**Background**

A toy company wants a remote control humanoid robot for children of 7 and up, played with indoors on hard floors. Rival toys at this price either roll stiffly or walk badly. Ours must move with confidence and have a character: a face, a voice and arms that a child can pose.

**Goals**

- Travel forward and back and turn on the spot, at 0.2 m/s or more. It must also be able to look as if it walks, with its arms swinging.
- Show changing expressions, speak and play sounds.
- Obey a hand-held remote from 5 m, and react to a hand about 50 mm from its chest.
- Hold a 10 g pencil in either hand. An arm that is forced should give way, not break.
- Give 3 hours of ordinary play on a charge, and recharge within 3 hours.

**Constraints**

- At most 290 mm tall to the top of the head. Robot and remote together at most 650 g with their cells.
- Must not tip over on a 10 degree slope.
- Must survive 30 N on a foot from the front, the rear or below while the body is held.
- The robot charges from 5 V, 0.5 A through our stock Micro-USB lead, whose grip is 10.6 x 8.5 mm. The remote takes two AAA cells (IEC LR03, 10.5 x 44.5 mm).
- EN 71 and EN IEC 62115 apply.
- 60,000 sets a year, at no more than 13 euros ex works, boxed.
- We are a mid-sized toy maker with a tool room, moulding, decorating and assembly lines. Regular suppliers offer die casting, turned and pressed metal, springs, wire goods, rubber, foam, textiles, vacuum forming, printed circuits, motors and packaging.

The designer's answer:

**What the floor and the child ask for**

The brief wants two kinds of travel, steering and swinging arms at 13 euros. Each motor brings gears, wires and a driver, so their number comes first. I allow the robot 0.5 kg of the 650 g.

The hard loads come from the child: 30 N on a foot, and arms twisted by hand. Driving needs little. At 0.5 kg, a gentle start at 0.8 m/s² takes 0.4 N, and rolling drag at an assumed 5% takes 0.25 N.

**Walking without balancing**

A true biped must bring its weight over one foot. With feet 52 mm apart, a hip then holds 0.5 x 9.81 x 26 = 130 N mm, and sideways and forward motion of both legs needs at least four drives. That is too dear. One motor in the trunk rocking both legs is cheapest, but gives no steering.

I choose one gearmotor in each foot, on wheels that stand 1.6 mm proud of the sole. Both feet together glide, opposite feet turn, and one foot ahead of the other makes a stride. Hips and knees are plain pivots that the feet move.

**Keeping the body upright on loose legs**

Free hips and knees would fold. A link inside each 55 mm thigh makes a parallelogram, so the trunk stays parallel to the flat foot. A rocker in the trunk joins two pushrods and makes the legs move in opposition; without it both hips could swing the same way and the body would sink forward. The hips swing 12 degrees each way, so the feet part by 2 x 55 x sin 12° = 23 mm.

The 30 N sizes the link. Pushing forward at the sole's edge, 80 mm below the knee, it makes 2,400 N mm. At the forward end of the swing the link's lever is only 9.2 mm, so it carries about 260 N. An acetal H section, 5 x 5.6 mm with 1.6 mm flanges, has a second moment of 47 mm⁴ and buckles at π² x 2,700 x 47 / 55² = 410 N. Its upper end hangs on a 4 mm shaft, 14.2 mm outside the frame. The shaft also stops the thigh, with 30 x 55 / 10.4 = 159 N about 4 mm out, so it bends at up to (260 x 14.2 + 159 x 4) / 6.3 = 690 MPa. That calls for a hardened dowel. The hip shaft takes both forces back, 17 and 7 mm outside its seat: (260 x 17 + 159 x 7) / 6.1 = 910 MPa. Plain headed wire would bend, so its bolt steel, 23MnB4, is quenched and tempered after heading, to yield above 1,000 MPa.

**Arms that follow the legs and forgive**

The pushrods already move with the thighs: 9.5 x sin 12° = 2 mm each way. Each rocks a shoulder crank by 15 degrees, so the arms swing with no motor of their own.

A rigid crank could break when a child turns the arm. A cone clutch sits between crank and arm, pressed by a 39 N spring. It slips at about 75 N mm, if friction is near 0.19 at the cone and at the spring's end. An arm held out with its pencil needs about 20 N mm, from an estimated 25 g at 45 mm and 10 g at 80 mm. Lift, elbow, wrist, thumb and fingers are hand-posed pivots braked by O-rings.

Through crank, rod and thigh, those 20 N mm cost the foot 20 x 0.91 / 7 x 9.5 / (2 x 55) = 0.22 N, as the rocker shares them between both legs.

**The foot drive**

One foot driving alone must then give about 0.9 N, or 10 N mm on a 22 mm wheel. A common size 130 motor gives an estimated 0.5 N mm at 9,000 rpm. Four stages (8:24, 10:30, 10:28, 14:25) make 45:1. At 90% a stage that leaves 15 N mm at 200 rpm, or 0.23 m/s.

The motor stands upright in the shin and leaves the foot to wheel, roller and last gears; the first stage is therefore a crown gear. At an estimated peak of 35 N mm, the last mesh carries 35 / 6.25 = 5.6 N on teeth 2.8 mm wide, about 15 MPa, which suits moulded acetal. The case is acetal too, because the axle turns directly in it. The axle is necked to 1.8 mm outside its bearing; 30 N on one wheel bends it there at about 130 MPa, which mild steel wire bears.

**Not falling over**

With straight legs, the wheel axles lie 20.5 mm behind the trunk's seam. With soles of ABS the robot would weigh about 390 g without its remote, with its centre of mass an estimated 110 mm up and 3 mm ahead of that seam. With its arms down it would tip backward at atan(23.5 / 110) = 12 degrees. Both arms stretched back would move the centre of mass 2 x 25 x 45 / 390 = 5.8 mm aft and as much up, and the robot would then tip at atan(17.7 / 115.8) = 8.7 degrees, even at rest.

So the soles are die-cast in zinc, and on each a block of 28 x 14.5 x 10.2 mm stands behind the roller; pores inside it do no harm. A sole then weighs 43 g, and the two add 81 g about 15 mm ahead of the seam and 6 mm up. That brings the centre of mass to (390 x 110 + 81 x 6) / 471 = 92 mm up and (390 x 3 + 81 x 15) / 471 = 5 mm ahead. The robot tips at atan(25.5 / 92) = 15 degrees, and with both arms back, which now count for 4.8 mm, at atan(20.7 / 97) = 12 degrees.

Uphill at 10 degrees in that pose, 9.81 x (cos 10° x 20.7 / 97 - sin 10°) = 0.36 m/s² is left. Downhill with both arms forward, the robot can tip over its rollers, 34 mm ahead of the seam, and 9.81 x (cos 10° x 24.2 / 97 - sin 10°) = 0.7 m/s² is left. The motors can exceed both. The controller therefore ramps forward starts and stops from reverse at 0.2 m/s², and forward stops and starts in reverse at 0.6 m/s², within the 0.8 m/s² that the drive is sized for. The price is a slower start and a longer stop in reverse, of 0.23 / 0.2 = 1.2 s each.

These ramps do not yet cover a 10 g pencil held 80 mm out. Stretched back, it cuts 20.7 / 97 to 19.0 / 99 and leaves 0.15 m/s²; stretched forward, it cuts 24.2 / 97 to 22.7 / 99 and leaves 0.51 m/s². Both ramps must come down below that, or the blocks must grow.

**One eye for remote and hand**

Radio needs a module at each end, and the hand at the chest still needs a sensor. One infrared receiver reads both the remote and the reflection from a hand. Two emitters flank it, each in a closed tube of an opaque hood, so that their light reaches the receiver only from outside. Cost decides for infrared; the price is that the remote must be pointed.

Behind a tinted visor, 26 blue lamps make two eyes and a mouth. A 28 mm speaker sits in the back.

**Power**

Ordinary play, with pauses, averages an estimated 0.65 W. Three hours need 1.95 Wh; a 0.6 Ah lithium pouch at 3.7 V holds 2.2 Wh. Charging at 0.3 A takes 2 hours plus the taper, within the port's 0.5 A. The pouch lies in a tray of the frame, whose floor and lower lip part it from pushrods and rocker.

**Mouldings for 60,000 sets**

At an assumed 5,000 euros, a mould adds 8 cents to each set in its first year, so nearly everything is injection moulded. The robot's shells are ABS with 1.6 mm walls, split so that each half draws straight from its mould. One upper arm shell serves as both halves of both arms: one mould in place of four. Pushrods, rocker, links, cranks and gears are acetal, and the tyres are TPE, stretched over cogs on the wheels. The hip shaft is headed from wire, which forms its head without cutting. Sixty tapping screws of one diameter, in three lengths, hold most shells and all the boards.

**The remote**

Twenty-two keys are one silicone mat; a carbon pill under each bridges its contact on the board. The cells lie across the middle. The safety standard wants the door to need a tool and its screw to stay with it. Two hooks hold one end. At the other, an M2.5 screw passes a tapped hole in the door, then turns freely there on its 1.8 mm waist and enters a brass insert.

**Wires, assembly and service**

Two 1 mm wires from each motor run up through knee and hip; the plug passes a 5.6 x 4.4 mm window in the thigh. A five-core ribbon goes through the neck. A wall on the frame keeps the leads off the pushrods.

Feet, legs, arms and head are built first. Pushrods, rocker and legs go onto the frame, and one hip shaft with a clip holds both legs. Frame, arms and head lie between the trunk's halves. Slack in the leads lets the chest lie open beside the robot while they are plugged in, the cell last. Six screws from the back close it, and give access to the cell later.

**Check against the brief**

- Speed 0.2 m/s: to be tested. 0.23 is expected at the rated 15 N mm and 3.7 V, but only about 0.17 at the same load once the cell is down to 3.0 V. Steady gliding needs far less torque and should run faster.
- Gliding, turning and walking with swinging arms: provided. The stride is a shuffle, and moves are timed, with no encoder. The pivots of hip, knee and link add up to about 0.6 mm of play on a 10 mm lever, so the trunk can nod by about 3 degrees.
- Face, voice and sounds: provided.
- Remote at 5 m, hand at 50 mm: to be tested.
- 10 g pencil: to be tested, as it rests on O-ring friction.
- Forced arm gives way: missed at the stops, elsewhere to be tested. The shoulder slips all round only with the arm lifted clear of the head, and lift, elbow and wrist end on moulded stops. There the arm must snap off its shoulder whole before anything breaks, and go back on by hand; the force is still to be worked out.
- 3 hours of play: 3.4 by calculation, to be tested. Gliding without pause draws an estimated 1.9 W and lasts little over an hour.
- Recharge within 3 hours: to be tested; 2 hours plus taper.
- Height: met, 261 of 290 mm with straight legs.
- Mass: to be weighed, as an estimated 624 g for the set leaves only 26 g below the limit of 650 g.
- 10 degree slope: missed by calculation on the move with a pencil held out, otherwise to be tested. The robot tips at an estimated 12 degrees with both arms stretched back and 15 with them down, slightly less in mid-stride. The controller's ramps stay within what the slope leaves with empty hands, but not with a pencil held out, and must be lowered for it.
- 30 N on a foot: missed by calculation at the hip shaft's seat, elsewhere to be tested. The link, its shaft and the hardened hip shaft, at 910 of 1,000 MPa, hold by calculation; the thigh's stop and the seats in the ABS frame are not yet proved. The hip shaft's seat, 18.1 mm long, takes about 419 / (4 x 18.1) + 6 x 9,300 / (4 x 18.1²) = 48 MPa at its mouth, where ABS yields at about 45, so it needs a steel sleeve or a stronger plastic.
- USB lead and AAA cells: met, with a recess 12.6 mm wide, reaching 5 mm above the socket's middle and open below, for the grip of 10.6 x 8.5 mm, and a bay for 10.5 x 44.5 mm cells.
- EN 71 and EN IEC 62115: to be tested.
- 13 euros: not costed; parts, moulds and assembly must be priced before release. Two motors, the shared infrared receiver and the common arm shell serve it; the zinc soles count against it.

The model that follows lacks the joint at which a forced arm snaps off. Next:

1. Strengthen the frame's hip seat, then try a foot at 30 N, with the hip shaft hardened; this holds up release.
2. Work out and draw the joint at which the arm snaps off; this holds up release too.
3. Reset the ramps for a held pencil, then try the robot on the slope, at rest and on the move, with its arms down, back and forward; this also holds up release, as the weight in the soles decides whether it stands.
4. Price parts, moulds and assembly against the 13 euros, before release.

design.py (build123d, millimetres) builds the pieces and their assembly, and ends with product, the parts list, where each made piece names the folder of its shop programs. Its other words: bodies: what moves as one, the first standing still; joins: how the copies of a body hold; joints: a tree, each at 0 in the pose drawn; loose: taken away before the rest moves; stops: copies that meet at the end of a range; loops: pins that close a linkage; couples: gears, screws, belts and cables; followers: pushed along until they touch; rolls: how it runs on the floor; springs: their two ends; cables: drawn only; order: each copy with the way it comes from, and how far; show: about six seconds of the product at work; set: formed after fitting; along: threaded on before the wire is fixed; yearly: how many are made in a year; spec: the ratings, loads, sizes and flows of such a product; turn: leaves its place by turning; drives: what moves each axis; tools: tool points with their payload. Part 1 of 4:

FILE: design.py
"""Marko, a remote-controlled humanoid toy robot that glides and shuffles on a gearmotor in each foot, with its infrared remote."""

import math
from functools import cache

from build123d import *


# ---------------------------------------------------------------- sizes common to all mouldings
WALL = 1.6
DRAFT, BORE_DRAFT, SKIN_DRAFT, END_DRAFT, NOTCH_DRAFT = 1, 0.6, 2.5, 1, 3  # degrees
GATE_ROOM, DIMPLE = 0.45, 1.8  # the room for a gate's stub, and the dimple that gives it on a gear
SCREW, PILOT, CLEAR, BOSS = 2.3, 1.85, 2.5, 4.8  # tapping screw, its two holes and its boss
WELL, WELL_BOSS, SEAT, SPIGOT = 4.9, 7.2, 2.6, 1  # the head's well; the boss nests in it and locates the halves
PEG, GLUE_PLAY, GRIP = 2.4, 0.06, 0.03  # the hole for a bonded peg and its play; the interference of a press fit
SHAFT, PIN = 2, 3  # steel shafts and pivot pins
CORD, SQUEEZED, RING_ROOM = 1.5, 1.2, 1.8  # the O-rings that brake the posed joints, and their seats' depth and width
LEAD_IN, RUN = 0.35, 0.1  # the chamfer on spigots and at the mouths of seats, and the play of the pins that keep the robot upright
SCRIBE = (0.7, 0.35)  # the width and depth of the fine lines in the shells
OVER = 40  # a height that clears every shell

# ---------------------------------------------------------------- pose, in degrees
STRIDE = 8
ARM_POSE = {1: dict(swing=4, lift=27, elbow=22, wrist=18, thumb=58, fingers=30), -1: dict(swing=20, lift=20, elbow=48, wrist=5, thumb=3, fingers=4)}

# ---------------------------------------------------------------- legs: x aft, y up, z out from the leg's seam
LEG_X, HIP_Y, HIP_Z, KNEE_Z, THIGH = 26, -2, 136, 82, 55
HIP_SWING = 12  # each way
LINK_OFFSET, LINK_W, LINK_T, LINK_EYE = (-10, -3), 5, 5.6, 8
LINK_HUB, LINK_SHAFT, LINK_PIN = (6.8, 8.2), (4, 60), 16  # the hub that guides its upper eye in the thigh, its hardened shaft, and its lower pin's length
DRIVE_PEG_R, DRIVE_PEG_D, LEVER_W, HUB_D = 9.5, 4, 5.6, 7.6  # the peg that works the pushrod, its lever and the hip's hub
# y, front, back, outer height, inner height
THIGH_ROWS = [(-46.5, -26, 9.5, 12.4, 14.4), (-43, -26.5, 10.5, 12.6, 14.6), (-30, -24.5, 12, 12.6, 14.6), (-22, -23, 12.5, 12.4, 14.4),
              (-14, -21, 13, 12, 10.4), (0, -17.5, 13, 11, 10.4), (6, -14, 11, 10.2, 10), (10, -9, 7, 9, 9)]
THIGH_R, THIGH_SCREW = 5, (4.5, -12)
WIRE_WINDOW = (-6.4, -0.8, 3.9, 8.3)  # the motor's plug passes through it
KNEE_DISC, KNEE_BORE = 17, 7.6
NECK_HALF = {False: 9.5, True: 11.5}  # the shin's neck, on its outer and inner side
PAD = [(-18.5, -36, 3), (-8, -37, 3), (0, -28, 6), (6.5, -2, 6), (3.4, 6.5, 3), (-8.5, 5.5, 3), (-18.5, -16, 20)]
PAD_SEAT, PAD_TOP, PAD_PEGS, PAD_VENTS = 9, 15, [(-11, -30), (-7, -9)], (-29, -25, -21, -17)
PAD_DIMPLE, PAD_STEP = ((-5, 0.5), 3), [(-20, -16), (-15.2, -16), (-10.6, -5.5), (-16, -3)]
HIP_BORE, HIP_SHAFT, HIP_SHAFT_HEAD, HIP_SHAFT_END = 4, 3.95, (6.4, 1.6), 2.4
CLIP_GROOVE, CLIP_D, CLIP_T = 3.2, 7, 0.6  # E-clip DIN 6799
# y, front, back, outer height, inner height, corner radius or fullness
SHIN_ROWS = [(15, -21, 32.5, 19.5, 19.5, 7), (30, -21, 27.5, 18.5, 18.5, 7), (44, -22, 22, 16, 16.5, 6), (60, -24, 17, 14, 15, 5),
             (72, -26, 13, 13.6, 15, 5), (77, -26.5, 11.5, 13.6, 15, 5), (82, -22.8, 9, 10.8, 12.4, 4)]
FOOT_ROWS = [(1.6, -49.5, 34.5, 22.5, 21.5, 4.4), (4.5, -51.5, 36, 24.5, 23.3, 4.4), (12, -52, 36.5, 25, 23.8, 4.2), (20, -49.5, 35.5, 24.3, 23, 4),
             (26, -43, 32.5, 22, 21, 3.6), (30.5, -33, 26.5, 18, 17.5, 3.2), (34, -20, 19, 12, 12, 2.8)]
HEEL_TAPER = 0.07
TONGUE_ROWS = [(25, -33, -10, 10.5, 6), (35, -30.5, -10, 10, 6), (39, -26.5, -10, 9, 4.5), (42, -22.8, -10, 7, 3)]
KNEE_NECK = [(-21.5, 70, 1), (5.3, 70, 1), (5.3, 87.5, 5), (-6, 95, 4), (-20.5, 95, 3), (-22, 85, 8)]
SHIN_VENT = (-21.1, 42.4, 45.6, 6.4)  # its floor, from, to, half width
CALF_LINES = [((-3.5, 46), (-6.5, 66)), ((3, 46), (1.5, 63)), ((11, 44.5), (8.5, 58))]  # on the outer side
ANKLE_AT, ANKLE_DISC, ANKLE_TOP = (-2, 32), 21, 21.3
LEG_SCREWS = [(-45.3, 13), (-17.8, 45), (15.3, 52), (30, 22.2)]  # toe, shin, calf and heel
SOLE = [(-9.3, 3), (-9.3, 29.5, 3), (9.3, 29.5, 3), (9.3, 3), (15, 3, 2), (15, -45, 6), (-15, -45, 6), (-15, 3, 2)]  # across, aft
SOLE_Z, SOLE_T, SOLE_TABS, TAB_Z = 1.6, 1.2, (-36, -22, -8), 3.55
SOLE_WEIGHT, SOLE_WEIGHT_TOP = (-14, 14, -24.5, -10, 1.5), 13  # the block behind the roller, between the sole's ribs and clear of the gear case

# ---------------------------------------------------------------- foot drive, 45:1
MODULE, BACKLASH = 0.5, 0.12
STAGES = [(8, 24), (10, 30), (10, 28), (14, 25)]  # pinion and wheel, from the motor on
WHEEL_AT, WHEEL_D, WHEEL_Z, TYRE_T = (20.5, 11), 22, (9.8, 14.6), 2  # far enough aft, with the weights in the soles, for the robot to stand on a slope of 10 degrees
TYRE_STRETCH, COGS, COG = 0.3, 6, (2.4, 0.7)  # on the radius; the cogs on each side of the rim, their width and height
AXLE_END, AXLE_GEAR_HUB, AXLE_GEAR_BOSS = 1.8, 4.5, 5.6  # the wheel's end passes the bearing with its knurl; half the length of the gear's hub, and its wide end
TRAIN_ANGLE = 137  # the line of the shafts, from the wheel up
IDLER_AT, IDLER_D, IDLER_W, IDLER_AXLE = (-34, 8), 16, 12, 24
CASE = [(13.5, 2.9, 5), (28.8, 2.9, 7), (28.8, 15, 4), (22, 24, 4), (19.5, 42, 4), (10.7, 47, 2), (10.7, 69.7, 2), (-13, 69.7, 2), (-20.6, 64, 3),
        (-20.6, 56, 3), (-13, 51, 2), (-13, 26, 4), (-8, 13.5, 4)]
CASE_HALF, CASE_WALL, CASE_SCREWS, CASE_PEGS = 9.3, 1.3, [(-5.5, 19), (14, 38.5), (-16, 60)], [(-4, 58), (0, 35)]
GEAR_SHAFT, GEAR_HUB, GEAR_FLOOR, LID_PLAY = 16, 3.8, -6.7, 0.15  # the lid's sockets take up the scatter between the two mouldings
CROWN_R, CROWN_Z = (5.5, 6.45), (-3.9, -2.7)
CLUSTERS = [((-6.7, -4.4), -1.4), ((-4.1, -1.7), 1.8)]  # the large wheel's two faces, and the pinion's end
AXLE_GEAR_Z, MOTOR_LIFT, PINION_Z, PINION_COLLAR = (-1.3, 1.5), 12.2, (4.8, 7.4), 2.4
MOTOR_D, MOTOR_FLATS, MOTOR_BODY, MOTOR_CAP, MOTOR_TABS, MOTOR_TAB_X, MOTOR_SHAFT, MOTOR_BOSS = 20.1, 15.1, 25, 5, 3, 6.6, 9, (6.1, 1.6)  # size 130

# ---------------------------------------------------------------- torso: x across, y up, z out from the seam
# y, half width, front, back
CHEST_ROWS = [(151.5, 22, 18.5, 16), (160, 26.5, 21.3, 19), (166, 30.5, 22.8, 21), (174, 34.5, 23.8, 23), (182, 36, 24.2, 24), (190, 35.5, 23.6, 24),
              (198, 32, 21.4, 22.5), (204, 27, 17.8, 19), (208, 22, 13, 14)]
CHEST_FULL = 2.7
BREAST_ROWS = [(166, 29, 26.6), (176, 32, 27.8), (186, 33, 27.3), (195, 31, 25), (202, 26, 21.8), (206.5, 19, 17.5)]
BREAST_EDGE, BREAST_FULL = [(17, 168, 8), (38, 181, 8), (40, 220)], 2.6
BELT_ROWS = [(149, 24, 18.7, 16), (151.5, 26.8, 21.6, 18.6), (155, 26.8, 21.6, 18.6), (157.5, 24, 19, 16.5)]
PELVIS_ROWS = [(123.5, 12.5, 16, 12.5), (127, 14.8, 19.5, 16), (140, 14.8, 21, 16.5), (156, 14.8, 19.5, 16.5)]
SHIELD, SHIELD_TOP = [(7.5, 129.5, 3), (13, 137, 4), (13.5, 150, 4), (10, 158, 2)], 24
SHIELD_PANEL = [(5.5, 133.5, 1), (9, 138, 1), (9, 144, 1), (5, 146.5, 1)]
BACK_PACK, BACK_PACK_TOP = [(15, 157, 4), (18.5, 176, 4)], 26.5
COLLAR, COLLAR_DEPTH = [(11, 204.8, 5), (17.5, 212)], 12
FACET, FACET_DEPTH = [(3.6, 200.4), (4.6, 206)], 20.6  # over the mode button
TONGUE_SEAT, TONGUE_DEPTH = [(3.9, 151.6), (6, 159)], 22  # for the waist trim
BREASTBONE = [((4.2, 175), (5.4, 181.5)), ((5.4, 190.5), (6.8, 203))]  # fine lines under and over the sensors
SHIELD_LINES = [((8.5, 144.2), (14.5, 144.2)), ((7.6, 136.8), (13, 134))]
RIB_LINE = [(17, 163.6), (30.4, 168.6), (30.4, 169.3), (17, 164.3)]  # a groove across the lower chest
MODE_AT, MODE_KEY = 195, [(2.9, -3.1, 0.8), (3.5, 3.1, 0.8)]
POWER_AT, POWER_R, POWER_BOSS_R, POWER_TOP = 166.8, 4.5, 8.6, 25.6
SENSOR_AT, SENSOR_PITCH, SENSOR_D, BEZEL_Z = 186, 9.8, (7.6, 6.4), 23.4
BEZEL_TOP, BEZEL_RIM, LENS_SEAT, LENS_LIP = 28, 1, 26.9, 0.6
BUTTON_FLANGE, BUTTON_SEAT, BUTTON_PLAY, BUTTON_TRAVEL = 19.5, 20.9, 0.35, 0.25
TRIM = [(3.7, 152), (5.6, 158.6), (11, 158.8), (14, 156.4), (21, 155.8), (26.4, 156.4), (26.4, 159.9), (21, 159.4), (15.5, 160.2), (14.8, 164.2), (13, 166.4), (9, 166.4), (5.4, 161.2)]
TRIM_T, TRIM_FOOT, TRIM_PEGS = 1.1, 9, [(-11, 162.4), (11, 162.4)]
TORSO_SCREWS = [(x * s, y) for x, y in ((27.3, 174), (13, 199.3), (5, 144.5)) for s in (-1, 1)]
HIP_WINDOW = (130.3, 144, 15, 11.2)  # from, to, and how far to the front and back
NECK_HEX, NECK_BORE, NECK_FLANGES = 7, 9, [(204.7, 206.2, 7.6), (208.2, 209.8, 8.4), (211.9, 213.4, 6.25)]  # from, to, depth
SPEAKER_AT, SPEAKER_D, SPEAKER_H, SPEAKER_TAB, SPEAKER_SEAT, GRILLE = 186.5, 28, 5, 4, 18.5, [(-7.5, 7), (-2.5, 10), (2.5, 10), (7.5, 7)]
CELL, CELL_AT, CELL_SEAT, CELL_ROOM = (42, 30, 5), 178, 12.2, 0.6  # 503040 pouch, and its room to swell
FOAM = (10, 20, 0.5)  # the tape that holds the cell in its tray
TRAY_HALF, TRAY_T, TRAY_LIP = 15.5, 1.5, 11.5  # the frame's tray parts the cell from pushrods and rocker
GUARD = (-7, -5.5, 157, 171, 14)  # the frame's wall between the pushrods and the leads: front, back, from, to, half width
# frame and pushrods: x aft, y up
FRAME = [(-16, 125.8, 2), (8.2, 125.8, 1), (8.2, 161.8), (6, 161.8), (6, 190), (-6.2, 175, 2), (-6.2, 160, 3), (-13, 151.5, 1), (-13, 146, 1), (-16, 140, 3)]
FRAME_T, FRAME_PEG, FRAME_PEGS = 2, 4, {"front": [(-16, 135.5), (-13, 149.5)], "back": [(8.2, 129.5), (8.2, 153.5)]}
PEG_FLOORS = {"front": (22, 16.3), "back": (14.8, 14.8)}  # how far from the seam the pegs' sockets end
ROD_X, ROD_T, GUIDE_AT = 10.4, 2.4, (0, 171)
ROD = [(-6.3, 129.6, 3), (12, 131.4, 2), (12, 141, 2), (8.1, 146, 2), (8.1, 158, 1), (4.7, 158.4, 1), (4.7, 178, 3), (-2, 183, 2), (-2, 191, 2), (-11.6, 191, 2),
       (-11.6, 180.5, 2), (-4.8, 175, 3), (-4.8, 160, 3), (-1, 156, 3), (-1, 147, 3), (-6.3, 142.5, 3)]
ROCKER_Z, ROCKER_Y, ROCKER_PIN, ROCKER_HUB, ROCKER_END = 153.5, (8.4, 11.4), 4, 9, 4.6
MAIN_BOARD = [(13, -20), (19, -13), (19, 12.5), (10.6, 14.4), (10.6, 16.8), (8.4, 20)]  # right half
MAIN_AT, MAIN_SEAT, MAIN_T, MAIN_HOLES = 180, 15.2, 1.2, [(x * s, y) for x, y in ((15.5, -6), (7.9, 16.3)) for s in (-1, 1)]
CHARGE_BOARD, CHARGE_AT, CHARGE_SEAT, CHARGE_HOLES, CHARGE_LAMP = (28, 11), 165.3, 18.2, [(-10.8, 0), (10.8, 0)], (9.8, 4)
# On the main board's back: x, y, poles, and the angle at which the wires leave along the board. The cell has a Pico-EZmate, the others side-entry JST GH; no plug fits another's socket
SOCKETS = {"cell": (15, 2.4, 2, 0), "left motor": (5, -9.3, 2, 0), "right motor": (-5, -9.3, 3, 180), "speaker": (-6.2, -16.7, 4, 270), "charge": (5, -16.7, 6, 270)}
GH_EXIT, EZMATE_EXIT = (5.5, 2), (2.5, 0.9)  # where the wires leave the plug: from the socket's middle, and over the board
RIBBON_SOCKET, FACE_SOCKET, PLUG_ROW, PLUG_H = 15.4, -2, 1.9, 3.8  # the ribbon's top-entry JST GH on main board and face board, and where its cores end in them
PLUG_PITCH, LEAD, CHARGE_PADS = 1.25, 1, (-4.6, -3.4, 3.6)
BOARD_T, BOARD_HOLE, USB_WINDOW = 1, 2.5, (9, 4.4)  # Micro-USB B
USB_RECESS = (12.6, 5, 5)  # for a Micro-B plug's grip of 10.6 x 8.5: its width, its reach above the socket, its floor over the board
SWITCH_W, SWITCH_H, SWITCH_BODY, SWITCH_KEY = 6, 4.3, 3.5, 3.5  # tactile switch 6 x 6 x 4.3

# ---------------------------------------------------------------- head: side profiles as (distance from the seam, height)
FACE = [(15.5, 210.3, 7), (27, 221, 24), (30, 249, 21), (15, 258.8, 14)]
NAPE = [(13, 210.3, 8), (21, 222, 12), (20, 242, 10), (24, 251, 6), (19.5, 258, 6)]
CHIN, CROWN, HEAD_HALF, HEAD_R = 210, 260, 20.3, 4.6
EAR_AT, EAR_BASE, EAR_TIP, EAR_X, EAR_DISC = 234, 38, 26.4, 26.8, 23.6
EAR_STEP = (23, 35.6)  # the steep rim at its foot: where it ends, and how wide it is there
EAR_FOOT = HEAD_HALF + 0.35 - EAR_X
VISOR_HALF, VISOR_LOW, VISOR_FLOOR, MASK_T = 14.6, 214, 8, 1.3
HEAD_SCREWS = [(x, y) for x in (-13.7, 13.7) for y in (218, 251.5)]
FACE_BOARD, FACE_AT, FACE_HOLES, FACE_WINDOW = (22, 38), 234.5, [(0, -15.7), (0, 15.7)], (10.6, -12.2, 9.5)
DOT_PITCH, EYE_AT, MOUTH_AT = (3.3, 1.75), (5.8, 4.7), -7.2
MASK_WINDOWS, MASK_FLARE = [(10.4, 1.4, 9.2), (8, -11.8, -4.2)], 0.8  # for the eyes and the mouth: half width, from, to
EYES = [(side * (EYE_AT[0] + column * DOT_PITCH[0]), EYE_AT[1] + row * DOT_PITCH[1]) for side in (-1, 1) for column in (-1, 0, 1) for row in (-1, 0, 1) if row < 1 or not column]
MOUTH = [((k - (count - 1) / 2) * DOT_PITCH[0], MOUTH_AT - row * DOT_PITCH[1]) for row, count in enumerate((5, 4, 3)) for k in range(count)]

# ---------------------------------------------------------------- arms
SHOULDER_AT, SHOULDER_TILT, SHOULDER_SEAT = (30, 195), 25, 27
# along the shoulder's axis: y, top, underside, height, fullness
CAP_ROWS = [(0.3, -13.3, 14, 13.5, 2.3), (6, -12.6, 13, 13.3, 2.5), (12, -10.8, 11.6, 12.4, 2.9), (18, -7.6, 9.8, 10.8, 2.9), (22, -4.4, 7.6, 8.8, 2.7), (24, -2.2, 5.4, 6, 2.5)]
LIFT_AT, LIFT_RANGE, CAP_SCREW = (5, 12.3), (18, 78), (-5.6, 9.5)
CAP_SLOT = (-7, 2.2, 20.4, 3.6)  # the notch in its tip: from, to, its floor, half its width
INSET, INSET_SEAT, INSET_PEG = [(-8, 2, 0.8), (7.6, 2, 0.8), (5.6, 8.4, 5), (-2.6, 11.4, 5), (-7, 7.5, 4)], 9.9, (0, 7)
CRANK_D, CRANK_R, CRANK_PIN, CRANK_DISC, CRANK_END, CRANK_RIB = 10, 7, 4.2, (-7.4, -9.4), -24.6, (-7.2, -5.8)
CLUTCH, CLUTCH_FLOOR, HUB_END, HUB_HEX, HUB_FLANGE = (4.2, 0.3, 2.6, -2.5), -3.8, -10.3, 6, (2, 3.8)  # cone clutch
SPRING_D, SPRING_WIRE, SPRING_FREE = 7.2, 1, 9.3  # 39 N on the cone, which slips at about 75 N mm
JOINT_R, JOINT_HALF, JOINT_BORE, JOINT_NECK = 6.5, 6, 7.5, 5
UPPER_ARM, FOREARM = 28.5, 33.5
# y, front, back, height, corner radius
CUFF_ROWS = [(-23, -9.3, 9.3, 9.2, 3), (-21, -11.3, 11.3, 11, 4), (-16.6, -11.3, 11.3, 11, 4), (-14.6, -9.3, 9.3, 9.2, 3)]
BARREL_R, BARREL_HALF, ELBOW_DISC, ELBOW_RANGE = 9.6, 8.6, 16, 70
ELBOW_STOP, EAR_SEAT = (6.8, 1.6, 20), BARREL_HALF + 0.1  # the lug's radius, width and half angle; the ears' inner faces
ELBOW_GROOVE = 9.8  # it squeezes an O-ring onto the forearm's post by a fifth, which holds the elbow with about 30 N mm
CUFF_PEG = (8.2, -19)
FOREARM_ROWS = [(-33.3, -7.6, 7.6, 7.8, 4.5), (-28.5, -8.6, 9, 9, 5), (-21, -11.3, 11.5, 11.4, 5.5), (-12.5, -12.6, 12, 11.8, 5), (-8.5, -9.5, 10.5, 11.2, 3.5)]
FOREARM_SCREW = (2.5, -21.5)
WRIST_D, WRIST_FLANGE, WRIST_RING, WRIST_LUG, WRIST_RANGE = 7, (9.4, 4.9, 7.1), 2.45, 4, 90
# hand: x toward the back of the hand, y up the arm
PALM = [(-10, -11.5, 3), (-3, -11.5, 2), (1.5, -14, 3), (2, -23, 3.5), (10.5, -23, 3.5), (12.5, -11, 6), (7, -0.3, 3), (-9, -0.3, 3)]
COVER = [(-8.6, -6.5, 3), (-1, -12, 2), (14.3, -11.5, 0.6), (8.7, -0.6, 3), (-7, -1.4, 3)]
COVER_OPEN = [(-12, -20), (7, -20), (7, -3.2), (12, -0.6), (12, 2), (-12, 2)]  # where the cover has no skirt
PALM_HALF, COVER_T, PALM_SCREW, COVER_PEGS = 9.6, 1.3, (7, -8.6), [(-1.5, -3.6), (4, -3.6)]
KNUCKLE, THUMB_AT, FINGER_RANGE, THUMB_RANGE, HAND_PIN = (6.2, -19), (-6, -7.6), 40, 62, 19
FINGER = [(-12.5, -12.6, 1.8), (-1.5, -12.2, 5), (2.1, -8, 1.5), (2.1, 0), (-2.1, 0), (-2.1, -7, 1), (-3.2, -8.2, 1), (-12.5, -8.6, 1.8)]
FINGER_HUB, FINGER_TONGUE, FINGER_GROOVE, FINGER_OPEN = 6, 5.9, -11.6, 18
THUMB = [(-2.1, 0), (-2.1, -8, 1.5), (2.6, -14.6, 1.2), (5.2, -12.4, 1.2), (2.1, -6.8, 1.5), (2.1, 0)]
THUMB_HUB, THUMB_W, THUMB_OPEN = 5.6, 7.8, -70

# ---------------------------------------------------------------- remote: x across, y away from the user, z up from the seam
REMOTE_AT, REMOTE_TURN, REMOTE_TILT = (-115, -108), 3, 13
WING = [(21, -31, 7), (77, -58, 4), (87, -47, 5), (87, -20, 25), (68, 12, 20), (71, 41, 4), (50, 54, 6), (35, 46, 4), (19, 20, 20)]
WING_TOP = [(25, -25, 4), (71, -46, 3), (78, -42, 3), (78, -19, 22), (65.5, 9, 20), (67.5, 38, 4), (49, 48.5, 6), (35.5, 42.5, 4), (23, 21, 20)]
WING_FOOT = [(40, -27, 4), (72, -46, 3), (78, -42, 3), (78, -20, 22), (61, 9, 20), (63, 34, 4), (50, 42, 6), (41, 37, 4), (38, 18, 20)]
BRIDGE = [(-36, -28), (0, -18.5, 45), (36, -28), (40, 43), (0, 54, 90), (-40, 43)]
WING_H, BRIDGE_H, BRIDGE_DEPTH, GRIP_DEPTH, REMOTE_WALL = 11, 9, 8, 7, 1.8
PAD_AT, PAD_R, PAD_CENTRE, PAD_SPLIT, KEY_GAP, KEY_PROUD = (45.5, 22.5), 19, 6.8, 54, 2, 1.6
CENTRE_KEYS = [[(1, 30, 1.5), (19, 30, 1.5), (21, 33, 1.5), (19, 42, 1.5), (1, 42, 1.5)], [(1, 16.8, 1.5), (18, 16.8, 1.5), (18.8, 27, 1.5), (1, 27, 1.5)],
               [(1, 2, 1.5), (14, 2, 1.5), (17, 5, 1.5), (17.4, 13.8, 1.5), (1, 13.8, 1.5)], [(1, -12.6, 1.5), (17.6, -13.4, 1.5), (17.6, -8, 1.5), (15, -4.6, 1.5), (1, -4.6, 1.5)]]
GRIP_KEYS = [[(28, -13.8, 1.5), (42, -13.4, 1.5), (36, -0.5, 1.5), (27, -4, 1.5)], [(28.2, -21.5, 1.5), (46, -28, 1.5), (48, -24.5, 1), (43.4, -15.8, 1.5), (28, -16.2, 1.5)]]
GRIP_CREASE = [(40.5, 0.5), (52, -22), (73, -43)]
REMOTE_BOARD = [(24, -16), (27, -24.5), (47, -31), (51, -27), (51, -2), (64.5, 3), (66, 18), (66.6, 27), (62, 36), (54, 42.5), (45, 44), (35, 41.5), (18, 45.5)]  # right half
REMOTE_BOARD_Z, REMOTE_BOARD_T, MAT_T, KEY_WEB, KEY_TRAVEL, PILL, PILL_T = 3, 1.2, 1.2, (0.75, 0.5), 0.4, 4, 0.5
REMOTE_HOLES = [(x * s, y) for x, y in ((28.2, 3.6), (46.5, -4.5)) for s in (-1, 1)]
MAT_PINS = [(x * s, y) for x, y in ((24.5, 35), (60, 4.5), (22, -9), (47.5, -17), (23, 11)) for s in (-1, 1)]
AIR_WAY, AIR_RUNS = (1.5, 0.3), [((9, -20), (9, 50)), ((35, -35), (35, -6)), ((PAD_AT[0], 9), (PAD_AT[0], 50)), ((32, PAD_AT[1]), (70, PAD_AT[1]))]  # the mat's air channels, right half
REMOTE_SCREWS = [(x * s, y) for x, y in ((72, -38), (61, -10), (64, 38.5)) for s in (-1, 1)]
PILOT_LAMP, PILOT_DIMPLE, EMITTER_Y = (-26, 41), (-24.5, 35), 45.5
REMOTE_PADS = [(-37, 18.5), (-37, 31.5)]  # minus and plus
AAA_D, AAA_L, AAA_Z, AAA_Y = 10.3, 44.3, -11.3, (19.5, 30.5)  # IEC LR03, in a bay for 10.5 x 44.5
BAY, BAY_FLOOR, HUMP, HUMP_DEPTH, DOOR, DOOR_SCREW, DOOR_WELL, DOOR_BOSS = (25.3, 13.8, 36.2), -5.9, (37, 9.5, 40.5), 19, (35, 12, 38), (30.8, 25), 2, 7.6
DOOR_HOOKS, HOOK_W, HOOK_T, HOOK_TOE, HOOK_WINDOW, NAIL_NOTCH = (18.5, 31.5), 5, 1.4, 2, 4.2, (18, 28)
CAPTIVE, CAPTIVE_PITCH, CAPTIVE_HEAD, CAPTIVE_WAIST, CAPTIVE_THREAD = (2.5, 8), 0.45, (5, 2), 1.8, 3  # the door's screw, M2.5
INSERT_D, INSERT_L, INSERT_TOP = 3.5, 4, 12  # its brass insert
CONTACT_T, CONTACT_W, CONTACT_H, CELL_SPRING = 0.4, 9.4, 11.4, (5.5, 0.5, 7.7)
CONTACT_TAG, TAG_BEND, CONTACT_PIP = (3, 4), 0.4, (2, 0.8)  # the tag's width and bent length, its inner radius; the dimple that meets a cell's pip of 0.8


# ---------------------------------------------------------------- drafted and lofted features
# Every moulding is drawn as it lies in its mould: the parting is z = 0 and the mould opens along z.


def slope(degrees):
    return math.tan(math.radians(degrees))


def polar(at, radius, degrees):
    return at[0] + radius * math.cos(math.radians(degrees)), at[1] + radius * math.sin(math.radians(degrees))


def flip(shape, plane=Plane.XY):
    return shape.mirror(plane)


def both(shape):
    """A feature and its twin on the other side of x = 0."""
    return [shape, flip(shape, Plane.YZ)]


def symmetric(points):
    """The whole outline from its right half, which runs upward."""
    return points + [(-p[0], *p[1:]) for p in reversed(points) if p[0]]


def oblong(x0, x1, y0, y1, r=0):
    return [(x0, y0, r), (x1, y0, r), (x1, y1, r), (x0, y1, r)]


def contour(points, z=0, inset=0):
    """A closed outline through corners (x, y, radius), counter-clockwise, set in by inset."""
    corners, bends = [Vector(p[0], p[1], z) for p in points], []
    for k, corner in enumerate(corners):
        a, b = (corner - corners[k - 1]).normalized(), (corners[(k + 1) % len(corners)] - corner).normalized()
        turn, inward = math.atan2(a.cross(b).Z, a.dot(b)), Vector(0, 0, 1).cross(a + b).normalized()
        corner, r = corner + inward * (inset / math.cos(turn / 2)), points[k][2] if len(points[k]) > 2 else 0
        r = r and max(r - math.copysign(1, turn) * inset, 0.2)
        leg = r * abs(math.tan(turn / 2))
        bends.append((corner - a * leg, corner + inward * math.copysign(r / math.cos(turn / 2) - r, turn), corner + b * leg, r))
    edges = []
    for k, (start, middle, end, r) in enumerate(bends):
        if r:
            edges.append(Edge.make_three_point_arc(start, middle, end))
        following = bends[(k + 1) % len(bends)][0]
        assert (following - end).dot(corners[(k + 1) % len(bends)] - corners[k]) > 0, f"no room for the radii after {points[k]}"
        edges.append(Edge.make_line(end, following))
    return Wire(edges)


def prism(points, z0, z1, inset=0, draft=DRAFT, bevel=0):
    """An outline drawn from z0 to z1, narrowing by the draft; bevel chamfers the far edge."""
    lean, way = slope(draft) * abs(z1 - z0), math.copysign(1, z1 - z0)
    levels = [(z0, 0), (z1 - way * bevel, lean), (z1, lean + bevel)] if bevel else [(z0, 0), (z1, lean)]
    return Solid.make_loft([contour(points, z, inset + more) for z, more in levels], ruled=True)


def rib(x0, x1, y0, y1, z0, z1, r=0):
    """A rib or pad that has these sizes at its free end z0 and thickens toward its root z1."""
    return prism(oblong(min(x0, x1), max(x0, x1), min(y0, y1), max(y0, y1), r), z0, z1, draft=-BORE_DRAFT)


def block(x0, x1, y0, y1, z0, z1):
    return Solid.make_box(abs(x1 - x0), abs(y1 - y0), abs(z1 - z0), Plane((min(x0, x1), min(y0, y1), min(z0, z1))))


def cone(a, b, d0, d1=None):
    """A cylinder or cone from point a to point b."""
    run = Vector(b) - Vector(a)
    seat = Plane(a, x_dir=(0, 0, -1), z_dir=run) if abs(run.Z) < 1e-6 else Plane(a, z_dir=run)
    return Solid.make_cylinder(d0 / 2, run.length, seat) if d1 in (None, d0) else Solid.make_cone(d0 / 2, d1 / 2, run.length, seat)


def post(at, d, z0, z1, draft=BORE_DRAFT):
    """A boss, peg or core pin that measures d at z0 and widens toward z1 (narrows, if the draft is negative)."""
    return cone((*at, z0), (*at, z1), d, d + 2 * slope(draft) * abs(z1 - z0))


def bore(at, d, z0, z1):
    """A cored hole that measures d at its mouth z0."""
    return post(at, d, z0, z1, -BORE_DRAFT)


def turned(profile, at=(0, 0)):
    """A solid of revolution about z from (radius, z) corners."""
    face = Face(Wire.make_polygon([(at[0] + r, at[1], z) for r, z in profile]))
    return Solid.revolve(face, 360, Axis((*at, 0), (0, 0, 1)))


def lead_in(at, d, z, way):
    """The chamfer at the mouth z of a hole that runs from there that way."""
    return cone((*at, z - way * 0.1), (*at, z + way * (LEAD_IN + 0.05)), d + 2 * (LEAD_IN + 0.1), d - 0.1)


def scribed(a, b, z0, z1):
    """A blade along a fine line from a to b; what it has outside a sunken skin is the groove."""
    across = (Vector(b) - Vector(a)).normalized().cross(Vector(0, 0, 1)) * SCRIBE[0] / 2
    return prism([tuple(Vector(end) + across * side)[:2] for end, side in ((a, 1), (b, 1), (b, -1), (a, -1))], z0, z1, draft=-DRAFT)


def arc_slot(at, radius, width, start, end, z0, z1, draft=0):
    """A curved slot with round ends, between two angles about a pivot."""
    def rim(z, half):
        spot = lambda r, a: Vector(*polar(at, r, a), z)
        tip = lambda a, way: Vector(*polar(polar(at, radius, a), half, a + 90 * way), z)
        inner, outer, middle = radius - half, radius + half, (start + end) / 2
        return Wire([Edge.make_three_point_arc(*three) for three in (
            (spot(outer, start), spot(outer, middle), spot(outer, end)), (spot(outer, end), tip(end, 1), spot(inner, end)),
            (spot(inner, end), spot(inner, middle), spot(inner, start)), (spot(inner, start), tip(start, -1), spot(outer, start)))])
    return Solid.make_loft([rim(z0, width / 2), rim(z1, width / 2 + slope(draft) * abs(z1 - z0))], ruled=True)


def even(rows, count):
    """Rows at even steps, on curves that pass through the given ones and never overshoot them."""
    steps = [math.hypot(b[0] - a[0], max(abs(v - u) for u, v in zip(a[1:4], b[1:4]))) for a, b in zip(rows, rows[1:])]
    rates = [[(v - u) / h for u, v in zip(a, b)] for a, b, h in zip(rows, rows[1:], steps)]
    slopes = [rates[0], *([2 * p * q / (p + q) if p * q > 0 else 0 for p, q in zip(a, b)] for a, b in zip(rates, rates[1:])), rates[-1]]
    out = []
    for i in range(count):
        s, k = i * sum(steps) / (count - 1), 0
        while k < len(steps) - 1 and s > steps[k]:
            s, k = s - steps[k], k + 1
        t, h = s / steps[k], steps[k]
        out.append([(1 + 2 * t) * (1 - t) ** 2 * a + t * (1 - t) ** 2 * h * p + t * t * (3 - 2 * t) * b + t * t * (t - 1) * h * q
                    for a, b, p, q in zip(rows[k], rows[k + 1], slopes[k], slopes[k + 1])])
    return out


def oval_section(spot, x0, x1, low, high, n, taper=0):
    """Half an oval from x1 over to x0; n is 2 for an ellipse, 4 for a full shape; taper lowers it toward x1."""
    middle, half, tall = (x0 + x1) / 2, (x1 - x0) / 2, high - low
    lean, points = slope(SKIN_DRAFT) * tall, []
    for k in range(13):
        c, s = math.cos(k * math.pi / 12), math.sin(k * math.pi / 12)
        reach = (abs(c) ** n + abs(s) ** n) ** (-1 / n)
        points.append(spot(middle + (half - lean * s * reach) * c * reach, low + tall * s * reach * (1 - taper * c * reach)))
    step = tall * slope(15)
    ways = [(spot(x1 - lean, high) - points[0]).normalized() * step, (points[-1] - spot(x0 + lean, high)).normalized() * step]
    return Wire([Edge.make_spline(points, ways, parameters=list(range(13)), scale=False), Edge.make_line(points[-1], points[0])])


def box_section(spot, x0, x1, low, high, r):
    """Half a box from x1 over to x0, its two corners rounded to r."""
    lean, edges = slope(SKIN_DRAFT), []
    for x, way in ((x1, -1), (x0, 1)):
        edge = lambda z, inward=0: spot(x + way * (lean * (z - low) + inward), z)
        edges.append([Edge.make_line(edge(low), edge(high - r)), Edge.make_bezier(edge(high - r), edge(high - 0.45 * r), edge(high, 0.45 * r), edge(high, r))])
    (up, over), (down, back) = edges
    return Wire([up, over, Edge.make_line(over @ 1, back @ 1), back.reversed(), down.reversed(), Edge.make_line(down @ 0, up @ 0)])


def hull(rows, inset=0, section=oval_section, count=0, open_ends=(0, 0), end_draft=END_DRAFT):
    """One half of a sculpted body, lofted along y through rows (y, x0, x1, height, fullness or corner radius).
    inset gives the room inside; count smooths the rows to that many, else they meet in creases; a room runs out past an open end."""
    rows = even(rows, count) if count else [list(r) for r in rows]
    if inset:
        lean = lambda k, i: max(min(math.hypot(1, (b[i] - a[i]) / (b[0] - a[0])), 3) for a, b in zip(rows[max(k - 1, 0):k + 1], rows[max(k - 1, 0) + 1:k + 2]))
        rows = [[r[0], r[1] + inset * lean(k, 1), r[2] - inset * lean(k, 2), r[3] - inset * lean(k, 3), max(r[4] - inset, 0.8) if section is box_section else r[4]]
                for k, r in enumerate(rows)]
        for way, is_open in zip((1, -1), open_ends):
            rows = rows[::way]
            end = rows[0][0] + way * (-inset if is_open else inset)
            while way * (rows[1][0] - end) < 0.3:
                rows = rows[1:]
            share = (end - rows[0][0]) / (rows[1][0] - rows[0][0])
            rows = ([[end] + [a + (b - a) * max(share, 0) for a, b in zip(rows[0][1:], rows[1][1:])]] + rows[1:])[::way]
        rows = even(rows, count) if count else rows
    middle, half = (rows[0][0] + rows[-1][0]) / 2, (rows[-1][0] - rows[0][0]) / 2
    spots = [lambda x, z, y=r[0]: Vector(x, y - z * slope(end_draft) * (y - middle) / half, z) for r in rows]
    return Solid.make_loft([section(spot, r[1], r[2], -1 - inset / 2, r[3], r[4]) for spot, r in zip(spots, rows)], ruled=not count)


def united(first, *others):
    return first.fuse(*others).solid()


def crest(body, at):
    """The least height of a body's surface over a pilot hole."""
    rays = [Axis((*polar(at, PILOT / 2, angle), 0), (0, 0, 1)) for angle in (10, 100, 190, 280)]
    return min(max(point.Z for point, _ in body.find_intersection_points(ray)) for ray in rays)


def hexagon(r, at=(0, 0), corner=0):
    return [(*polar(at, r, 60 * k), corner) for k in range(6)]


def shifted(points, dx, dy):
    return [(p[0] + dx, p[1] + dy, *p[2:]) for p in points]


def mirrored(piece, plane=Plane.XY):
    with BuildPart() as twin:
        add(piece)
        mirror(about=plane, mode=Mode.REPLACE)
    return twin.part


def hollowed(skin, room, inside=()):
    """A half shell: the skin above the parting less its room, in which bosses and ribs stay standing."""
    void = room.fuse(block(-150, 150, -150, 300, -9, 0))
    return skin.cut(void.cut(*inside) if inside else void)


def swing_notch(at, half, start, end, high, reach=22):
    """The gap in a shell's rim in which a shank of that half width swings; its two sides are the stops."""
    a, b = polar(at, half, start - 90), polar(at, half, end + 90)
    return prism([a, polar(a, reach, start), polar(at, reach * 1.3, (start + end) / 2), polar(b, reach, end), b], -1, high, -slope(DRAFT))


def screw_boss(at, top=OVER):
    """Its chamfered tip finds the socket in the other half."""
    r = BOSS / 2
    return turned([(0, -SPIGOT), (r - LEAD_IN, -SPIGOT), (r, LEAD_IN - SPIGOT), (r + slope(BORE_DRAFT) * (top + SPIGOT), top), (0, top)], at)


def pilot_hole(at, to, mouth=-SPIGOT):
    return bore(at, PILOT, mouth, to)


def well_boss(at):
    return post(at, WELL_BOSS, 0, OVER)


def well_holes(at, play=0.15):
    """The socket for the other half's boss, the screw's hole and the well for its head."""
    return [bore(at, BOSS + play, 0, SPIGOT), post(at, CLEAR, 0, SEAT + 1, 0), post(at, WELL, SEAT, OVER)]


def screw_bosses(places, wells):
    return [(well_boss if wells else screw_boss)(at) for at in places]


def screw_holes(places, wells, skin):
    """Wells in the half that the screws enter, pilots down to the wall in the other."""
    return [hole for at in places for hole in (well_holes(at) if wells else [pilot_hole(at, min(crest(skin, at) - 1.5, 16))])]


# ---------------------------------------------------------------- thigh
KNEE = (0, -THIGH)
LINK_R, LINK_ANGLE = math.hypot(*LINK_OFFSET), math.degrees(math.atan2(LINK_OFFSET[1], LINK_OFFSET[0]))
HUB_TIP = LEG_X - ROD_X - ROD_T / 2 - 0.3
KNEE_EAR = [(-KNEE_DISC / 2, -THIGH - KNEE_DISC / 2, 8.2), (KNEE_DISC / 2, -THIGH - KNEE_DISC / 2, 8.2), (KNEE_DISC / 2 - 1, -43.5, 1), (-KNEE_DISC / 2, -43.5, 1)]


@cache
def thigh_skin(inner, inset=0):
    skin = hull([(*row[:3], row[3 + inner], THIGH_R) for row in THIGH_ROWS], inset, box_section, 16, (True, False), NOTCH_DRAFT)
    seat = [*shifted(PAD[:2], 0, -GATE_ROOM), *PAD[2:]]  # for the pad
    return skin if inner else skin.cut(prism(seat, PAD_SEAT - inset, 20, -0.15 - inset, -DRAFT)).solid()


def thigh_half(inner):
    skin, ear, top = thigh_skin(inner), NECK_HALF[inner] + 0.3, THIGH_ROWS[0][3 + inner]
    inside = [post((0, 0), HUB_D, 0, OVER), *screw_bosses([THIGH_SCREW], inner)]
    swing, reach = (LINK_ANGLE - HIP_SWING + 0.5, LINK_ANGLE + HIP_SWING - 0.5), DRIVE_PEG_R + LEVER_W / 2
    if inner:  # a collar that guides the link's hub behind the stops' slot, and the lever's root
        inside += [arc_slot((0, 0), LINK_R, LINK_HUB[0] + 2.8, *swing, 5.4, 15, BORE_DRAFT), rib(0, reach + 2, -LEVER_W / 2 - 0.2, LEVER_W / 2 + 0.2, 5, OVER)]
    else:
        inside += [post(at, BOSS, PAD_SEAT - 4.5, OVER) for at in PAD_PEGS]
    with BuildPart() as thigh:
        add(hollowed(skin, thigh_skin(inner, WALL), inside))
        add([prism(KNEE_EAR, ear, top - 0.4), cone((*KNEE, top - 1), (*KNEE, top + 0.7), KNEE_DISC - 1, KNEE_DISC - 3.5)])
        if inner:
            add([post(KNEE, WELL_BOSS, 0, ear + 1), post((0, 0), HUB_D, HUB_TIP, 9), rib(-1, reach, -LEVER_W / 2, LEVER_W / 2, HUB_TIP, 5.5, LEVER_W / 2 - 0.2)])
            add(post((DRIVE_PEG_R, 0), DRIVE_PEG_D, LEG_X - ROD_X + ROD_T / 2, HUB_TIP - 0.5))
            add([*well_holes(KNEE), post((0, 0), HIP_BORE + RUN, HUB_TIP, 0), prism(oblong(*WIRE_WINDOW, 1), 2, OVER, draft=0)], mode=Mode.SUBTRACT)
            add(prism(oblong(HUB_D / 2 + 0.4, reach - 1.8, -1.1, 1.1, 0.8), 4, HUB_TIP - 2, draft=BORE_DRAFT), mode=Mode.SUBTRACT)
            add(arc_slot((0, 0), LINK_R, LINK_HUB[0] + 0.5, *swing, LINK_HUB[1] + 0.2, 2, BORE_DRAFT), mode=Mode.SUBTRACT)
            add(arc_slot((0, 0), LINK_R, LINK_SHAFT[0] + 0.25, *swing, 11, 2, BORE_DRAFT), mode=Mode.SUBTRACT)  # the hip's stops
        else:
            add([screw_boss(KNEE, 7), post(KNEE, WELL_BOSS + 0.1, 6.5, ear + 1)])
            add([pilot_hole(KNEE, top - 1.5), post((0, 0), HIP_BORE + RUN, PAD_SEAT, 0), lead_in((0, 0), HIP_BORE + 0.3, 0, 1)], mode=Mode.SUBTRACT)
            add([post(at, PEG, 0, OVER, 0) for at in PAD_PEGS], mode=Mode.SUBTRACT)
            add(cone((*KNEE, top + 0.1), (*KNEE, top + 0.8), 8, 10), mode=Mode.SUBTRACT)
        add(screw_holes([THIGH_SCREW], inner, skin), mode=Mode.SUBTRACT)
    return thigh.part


@cache
def make_left_thigh_outer():
    return thigh_half(False)


@cache
def make_right_thigh_inner():
    return thigh_half(True)


def make_right_thigh_outer():
    return mirrored(make_left_thigh_outer())


def make_left_thigh_inner():
    return mirrored(make_right_thigh_inner())


@cache
def make_left_thigh_pad():
    with BuildPart() as pad:
        add(prism(PAD, PAD_SEAT, PAD_TOP, draft=3, bevel=2.2))
        add(prism(PAD, PAD_SEAT - 1, PAD_TOP - 1.5, 1.4, 3, 1.4), mode=Mode.SUBTRACT)
        add([post(at, PEG - GLUE_PLAY, PAD_SEAT - 3, PAD_SEAT, 0) for at in PAD_PEGS] + [post(at, PEG + 1, PAD_SEAT, PAD_TOP - 1, 1) for at in PAD_PEGS])
        add([prism([(-12.5, y - 1), (-5.5, y + 1), (-5.5, y + 2.3), (-12.5, y + 0.3)], PAD_TOP + 0.1, PAD_TOP - 0.4, draft=10) for y in PAD_VENTS], mode=Mode.SUBTRACT)
        add(post(*PAD_DIMPLE, PAD_TOP - 0.5, PAD_TOP + 1, 10), mode=Mode.SUBTRACT)
        add(prism(PAD_STEP, PAD_SEAT + 2, PAD_TOP + 1, draft=-3) - prism(PAD, PAD_SEAT, PAD_TOP - SCRIBE[1], SCRIBE[1], 3, 2.2), mode=Mode.SUBTRACT)
    return pad.part


def make_right_thigh_pad():
    return mirrored(make_left_thigh_pad())


HIP_HALF = LEG_X + PAD_SEAT + 0.2  # from the middle to the shaft's head, and to its clip
HIP_SHAFT_L = 2 * HIP_HALF + HIP_SHAFT_END
HIP_GROOVE = (-2 * HIP_HALF - CLIP_T - 0.1, -2 * HIP_HALF + 0.05)


def hip_shaft_profile():
    (head, high), r = HIP_SHAFT_HEAD, HIP_SHAFT / 2
    return [(0, -HIP_SHAFT_L), (r - 0.4, -HIP_SHAFT_L), (r, 0.5 - HIP_SHAFT_L), (r, 0), (head / 2, 0), (head / 2, high - 0.4), (head / 2 - 0.4, high), (0, high)]


def make_hip_shaft():
    """It runs through both thighs, both pushrods and the frame; its head and a clip keep the legs on. It is quenched and tempered after heading."""
    with BuildPart() as shaft:
        with BuildSketch(Plane.XZ):
            Polygon(*hip_shaft_profile(), align=None)
            with Locations((CLIP_GROOVE / 2, HIP_GROOVE[0])):
                Rectangle(HIP_SHAFT, HIP_GROOVE[1] - HIP_GROOVE[0], align=Align.MIN, mode=Mode.SUBTRACT)
        revolve(axis=Axis.Z)
    return shaft.part


def make_parallel_link():
    """The upper eye's hub runs in the thigh's collar, so that its funnel stands behind the slot when the leg is hung."""
    (hub, reach), shaft, half = LINK_HUB, LINK_SHAFT[0] + RUN, LINK_T / 2
    with BuildPart() as link:
        with BuildSketch():
            with Locations((0, 0), KNEE):
                Circle(LINK_EYE / 2)
            with Locations((0, -THIGH / 2)):
                Rectangle(LINK_W, THIGH)
        extrude(amount=half, taper=DRAFT)
        add(prism(oblong(WALL - LINK_W / 2, LINK_W / 2 - WALL, LINK_EYE / 2 - THIGH, -LINK_EYE / 2, 0.6), half, WALL / 2), mode=Mode.SUBTRACT)
        mirror(about=Plane.XY)
        add(post((0, 0), hub, reach, half))
        add(turned([(0, -half), (shaft / 2, -half), (shaft / 2, half), (shaft / 2 + 0.2, reach - 0.6), (hub / 2 - 0.6, reach), (0, reach)]), mode=Mode.SUBTRACT)
        with Locations(KNEE):
            Hole((PIN + RUN) / 2)
    return link.part


# ---------------------------------------------------------------- lower leg: shin and foot are one pair of shells
SHIN_KNEE = (HIP_Y, KNEE_Z)
LINK_LOW = (HIP_Y + LINK_OFFSET[0], KNEE_Z + LINK_OFFSET[1])


def foot_section(*sizes):
    return oval_section(*sizes, HEEL_TAPER)


def shin_skin(inner, inset=0):
    return hull([(*row[:3], row[3 + inner], row[5]) for row in SHIN_ROWS], inset, box_section)


@cache
def lower_leg_skin(inner, inset=0):
    neck = NECK_HALF[inner]
    shin = shin_skin(inner, inset).cut(post(SHIN_KNEE, KNEE_DISC + 1.4 + 2 * inset, neck - inset - 0.05, 20, 3)).solid()  # room for the thigh's ear
    return united(shin, hull([(*row[:3], row[3 + inner], row[5]) for row in FOOT_ROWS], inset, foot_section, 14),
                  hull(TONGUE_ROWS, inset, box_section), prism(KNEE_NECK, -1 - inset / 2, neck - inset, inset, bevel=1.5 - inset / 2),
                  cone((*ANKLE_AT, 12), (*ANKLE_AT, ANKLE_TOP - inset), ANKLE_DISC + 1 - 2 * inset, ANKLE_DISC - 1 - 2 * inset))


def lower_leg_notches(inner):
    """The openings in the rim: for link and wires at the top, for the sole and the wheel below."""
    wide, narrow = SOLE[4][0] + 0.15, SOLE[2][0] + 0.15
    floor = [(SOLE[5][1] - 0.15, -1), (SOLE[2][1] + 0.15, -1), (SOLE[2][1] + 0.15, narrow, 3)]
    if inner:
        floor += [(SOLE[3][1] + 0.15, narrow), (SOLE[3][1] + 0.15, wide, 2)]
    else:
        floor[2:] = [(SOLE[2][1] + 0.15, WHEEL_Z[1] + 0.6, 1), (WHEEL_AT[0] - 9.5, WHEEL_Z[1] + 0.6), (WHEEL_AT[0] - 9.5, wide)]
    floor = [(p[0] + (slope(NOTCH_DRAFT) * p[1] - GATE_ROOM) * (1 if p[0] < 0 or p[0] == WHEEL_AT[0] - 9.5 else -1), *p[1:]) for p in floor + [(SOLE[5][1] - 0.15, wide, 6)]]
    return [prism(oblong(-18.4, -3, 91, 99), -1, 6.2, -0.2, NOTCH_DRAFT), Solid.extrude(Face(Plane.XZ * contour(floor)), (0, TAB_Z + 0.1, 0))]


def shin_vent(grow):
    floor, low, high, half = SHIN_VENT
    return Solid.extrude(Face(Plane.YZ.offset(floor + grow) * contour([(low, -1), (high + (high - low) / half, -1), (low + 0.4, half)])), (-2, 0, 0))

def lower_leg_half(inner):
    skin = lower_leg_skin(inner)
    inside = [*screw_bosses(LEG_SCREWS, inner), post(LINK_LOW, 7, LINK_T / 2 + 0.2, OVER), post(IDLER_AT, 5, IDLER_W / 2 + 0.3, OVER),
              *[post(at, 5.6, CASE_HALF + 0.05, OVER) for at in CASE_PEGS],
              *[rib(x - 0.6, x + 0.6, TAB_Z + SOLE_T + 0.08, TAB_Z + 5, SOLE[4][0], OVER) for x in SOLE_TABS]]
    if not inner:  # a web from the shin's boss to the wall
        x, y = LEG_SCREWS[1]
        inside.append(rib(x - 6, x, y - 1.7, y + 1.7, 0.1, OVER))
    with BuildPart() as leg:
        add(hollowed(skin, lower_leg_skin(inner, WALL), inside))
        add(screw_holes(LEG_SCREWS, inner, skin), mode=Mode.SUBTRACT)
        add([post(SHIN_KNEE, KNEE_BORE, 3, OVER, 0), post(LINK_LOW, PIN + 0.02, LINK_PIN / 2 + 0.2, 0), post(IDLER_AT, SHAFT + 0.02, IDLER_AXLE / 2 + 0.3, 0),
             *[bore(at, 3.15, CASE_HALF, crest(skin, at) - WALL) for at in CASE_PEGS]], mode=Mode.SUBTRACT)
        add([lead_in(LINK_LOW, PIN + 0.1, LINK_T / 2 + 0.2, 1), lead_in(IDLER_AT, SHAFT + 0.15, IDLER_W / 2 + 0.3, 1),
             *[lead_in(at, 3.15, CASE_HALF + 0.05, 1) for at in CASE_PEGS]], mode=Mode.SUBTRACT)
        add(lower_leg_notches(inner), mode=Mode.SUBTRACT)
        if not inner:
            add([scribed(*line, 12, 20) - shin_skin(inner, SCRIBE[1]) for line in CALF_LINES], mode=Mode.SUBTRACT)
        add([post(ANKLE_AT, 12, ANKLE_TOP - 0.5, OVER, 30), shin_vent(0)], mode=Mode.SUBTRACT)  # the ankle's dish, and the vent over the instep
    return leg.part


@cache
def make_left_lower_leg_outer():
    return lower_leg_half(False)


@cache
def make_right_lower_leg_inner():
    return lower_leg_half(True)


def make_right_lower_leg_outer():
    return mirrored(make_left_lower_leg_outer())


def make_left_lower_leg_inner():
    return mirrored(make_right_lower_leg_inner())


def make_sole():
    """A zinc tray with a rib along each side and the toe, and a weight behind the roller; six tabs lie in the shells' grooves, and a seventh on the heel."""
    outline, wide, heel = SOLE[::-1], SOLE[4][0], SOLE[2][1]
    with BuildPart() as sole:
        add(prism(outline, SOLE_Z, SOLE_Z + SOLE_T, 0.2))
        add(prism(oblong(*SOLE_WEIGHT), SOLE_Z + SOLE_T, SOLE_WEIGHT_TOP))
        rails = oblong(-wide, wide, SOLE[5][1], SOLE[4][1] + 8, SOLE[5][2])
        add((prism(rails, SOLE_Z + SOLE_T, TAB_Z + SOLE_T, 0.2 + slope(DRAFT) * SOLE_T) - prism(rails, OVER, 0, 1.6, 0)) & block(-wide, wide, -60, SOLE[4][1] - 2.5, 0, 9))
        for y in SOLE_TABS:
            add(both(prism(oblong(wide - 1.5, wide + 1.8, y - 3, y + 3), TAB_Z, TAB_Z + SOLE_T)))
        add([prism(oblong(-3, 3, heel - 1.4, heel - 0.2), SOLE_Z + SOLE_T, TAB_Z, draft=0), prism(oblong(-3, 3, heel - 1.4, heel + 1.8), TAB_Z, TAB_Z + SOLE_T)])
        add(block(-IDLER_W / 2 - 0.6, IDLER_W / 2 + 0.6, IDLER_AT[0] - 7, IDLER_AT[0] + 7, 0, 5), mode=Mode.SUBTRACT)
    return sole.part


# ---------------------------------------------------------------- foot drive
def centres(stage):
    return MODULE * sum(STAGES[stage]) / 2


GEAR_AT = [WHEEL_AT]  # axle, third, second and crown shaft
for stage in (3, 2, 1):
    GEAR_AT.append(polar(GEAR_AT[-1], centres(stage), TRAIN_ANGLE))
MOTOR_AT = (GEAR_AT[3][0], GEAR_AT[3][1] + MOTOR_LIFT)
GEAR_TURN = [180 / STAGES[0][1]]  # each gear as it stands in mesh, from the crown down
for small, large in STAGES[1:]:
    GEAR_TURN.insert(0, TRAIN_ANGLE + 180 / large - (GEAR_TURN[0] - TRAIN_ANGLE - 180) * small / large)
AXLE_Z = (-CASE_HALF, WHEEL_Z[1] - 1)


def spur(teeth):
    """Involute teeth of 20 degrees, one of them on +x."""
    pitch = MODULE * teeth / 2
    base, root, tip = pitch * math.cos(math.radians(20)), pitch - 1.25 * MODULE, pitch + MODULE
    involute = lambda r: math.tan(a := math.acos(min(base / r, 1))) - a
    half = lambda r: math.degrees((math.pi * MODULE / 2 - BACKLASH / 2) / (2 * pitch) + involute(pitch) - involute(r))
    low, edges = max(base, root), []
    for k in range(teeth):
        spot = lambda r, side, tooth=k: Vector(polar((0, 0), r, 360 * tooth / teeth + side * half(r)))
        flank = [low, (low + tip) / 2, tip]
        edges += [Edge.make_three_point_arc(*[spot(r, -1) for r in flank]), Edge.make_line(spot(tip, -1), spot(tip, 1)),
                  Edge.make_three_point_arc(*[spot(r, 1) for r in flank[::-1]]), Edge.make_line(spot(root, 1), spot(root, -1, k + 1))]
        if root < base:
            edges += [Edge.make_line(spot(root, side), spot(base, side)) for side in (-1, 1)]
    return Face(Wire(edges))


def toothed(teeth, z0, z1):
    return Solid.extrude(Pos(0, 0, z0) * spur(teeth), (0, 0, z1 - z0))


def gear_gate(teeth, face):
    """The gate lies inside the teeth, on the floor of a dimple in the wheel's underside."""
    return MODULE * teeth / 2 - 2.3, 0, face + GATE_ROOM


def dimple(teeth, face):
    *at, floor = gear_gate(teeth, face)
    return post(at, DIMPLE, floor, face, 10)


def make_motor_pinion():
    with BuildPart() as pinion:
        add([toothed(STAGES[0][0], *PINION_Z), post((0, 0), MODULE * (STAGES[0][0] + 2) + 0.2, PINION_Z[0] - PINION_COLLAR, PINION_Z[0], 0)])
        Hole((SHAFT - GRIP) / 2)
    return pinion.part


def make_crown_gear():
    inner, outer = CROWN_R
    with BuildPart() as gear:
        add([toothed(STAGES[1][0], GEAR_FLOOR, CROWN_Z[0]), post((0, 0), 2 * outer + 0.1, *CROWN_Z, 0), post((0, 0), GEAR_HUB, 1.8, CROWN_Z[1])])
        tooth = [(-0.5, CROWN_Z[1]), (0.5, CROWN_Z[1]), (0.1, CROWN_Z[1] + 1.1), (-0.1, CROWN_Z[1] + 1.1)]
        with PolarLocations(0, STAGES[0][1]):
            add(Solid.extrude(Face(Plane.YZ.offset(inner) * contour(tooth)), (outer - inner - 0.05, 0, 0)))
        Hole((SHAFT + 0.1) / 2)
    return gear.part


def cluster(stage):
    (low, high), end = CLUSTERS[stage - 1]
    with BuildPart() as gear:
        add([toothed(STAGES[stage][1], low, high), toothed(STAGES[stage + 1][0], high, end)])
        add(dimple(STAGES[stage][1], low), mode=Mode.SUBTRACT)
        Hole((SHAFT + 0.1) / 2)
    return gear.part


def make_second_gear():
    return cluster(1)


def make_third_gear():
    return cluster(2)


def make_axle_gear():
    """Its hub is as long on both sides, so that it covers the knurl whichever way the axle points."""
    low, high = AXLE_GEAR_Z
    with BuildPart() as gear:
        add([toothed(STAGES[3][1], low, high), post((0, 0), AXLE_GEAR_BOSS, AXLE_GEAR_HUB, high), post((0, 0), GEAR_HUB, -AXLE_GEAR_HUB, low)])
        Hole((SHAFT - GRIP) / 2)
        add([lead_in((0, 0), SHAFT - GRIP, way * AXLE_GEAR_HUB, -way) for way in (-1, 1)], mode=Mode.SUBTRACT)
    return gear.part
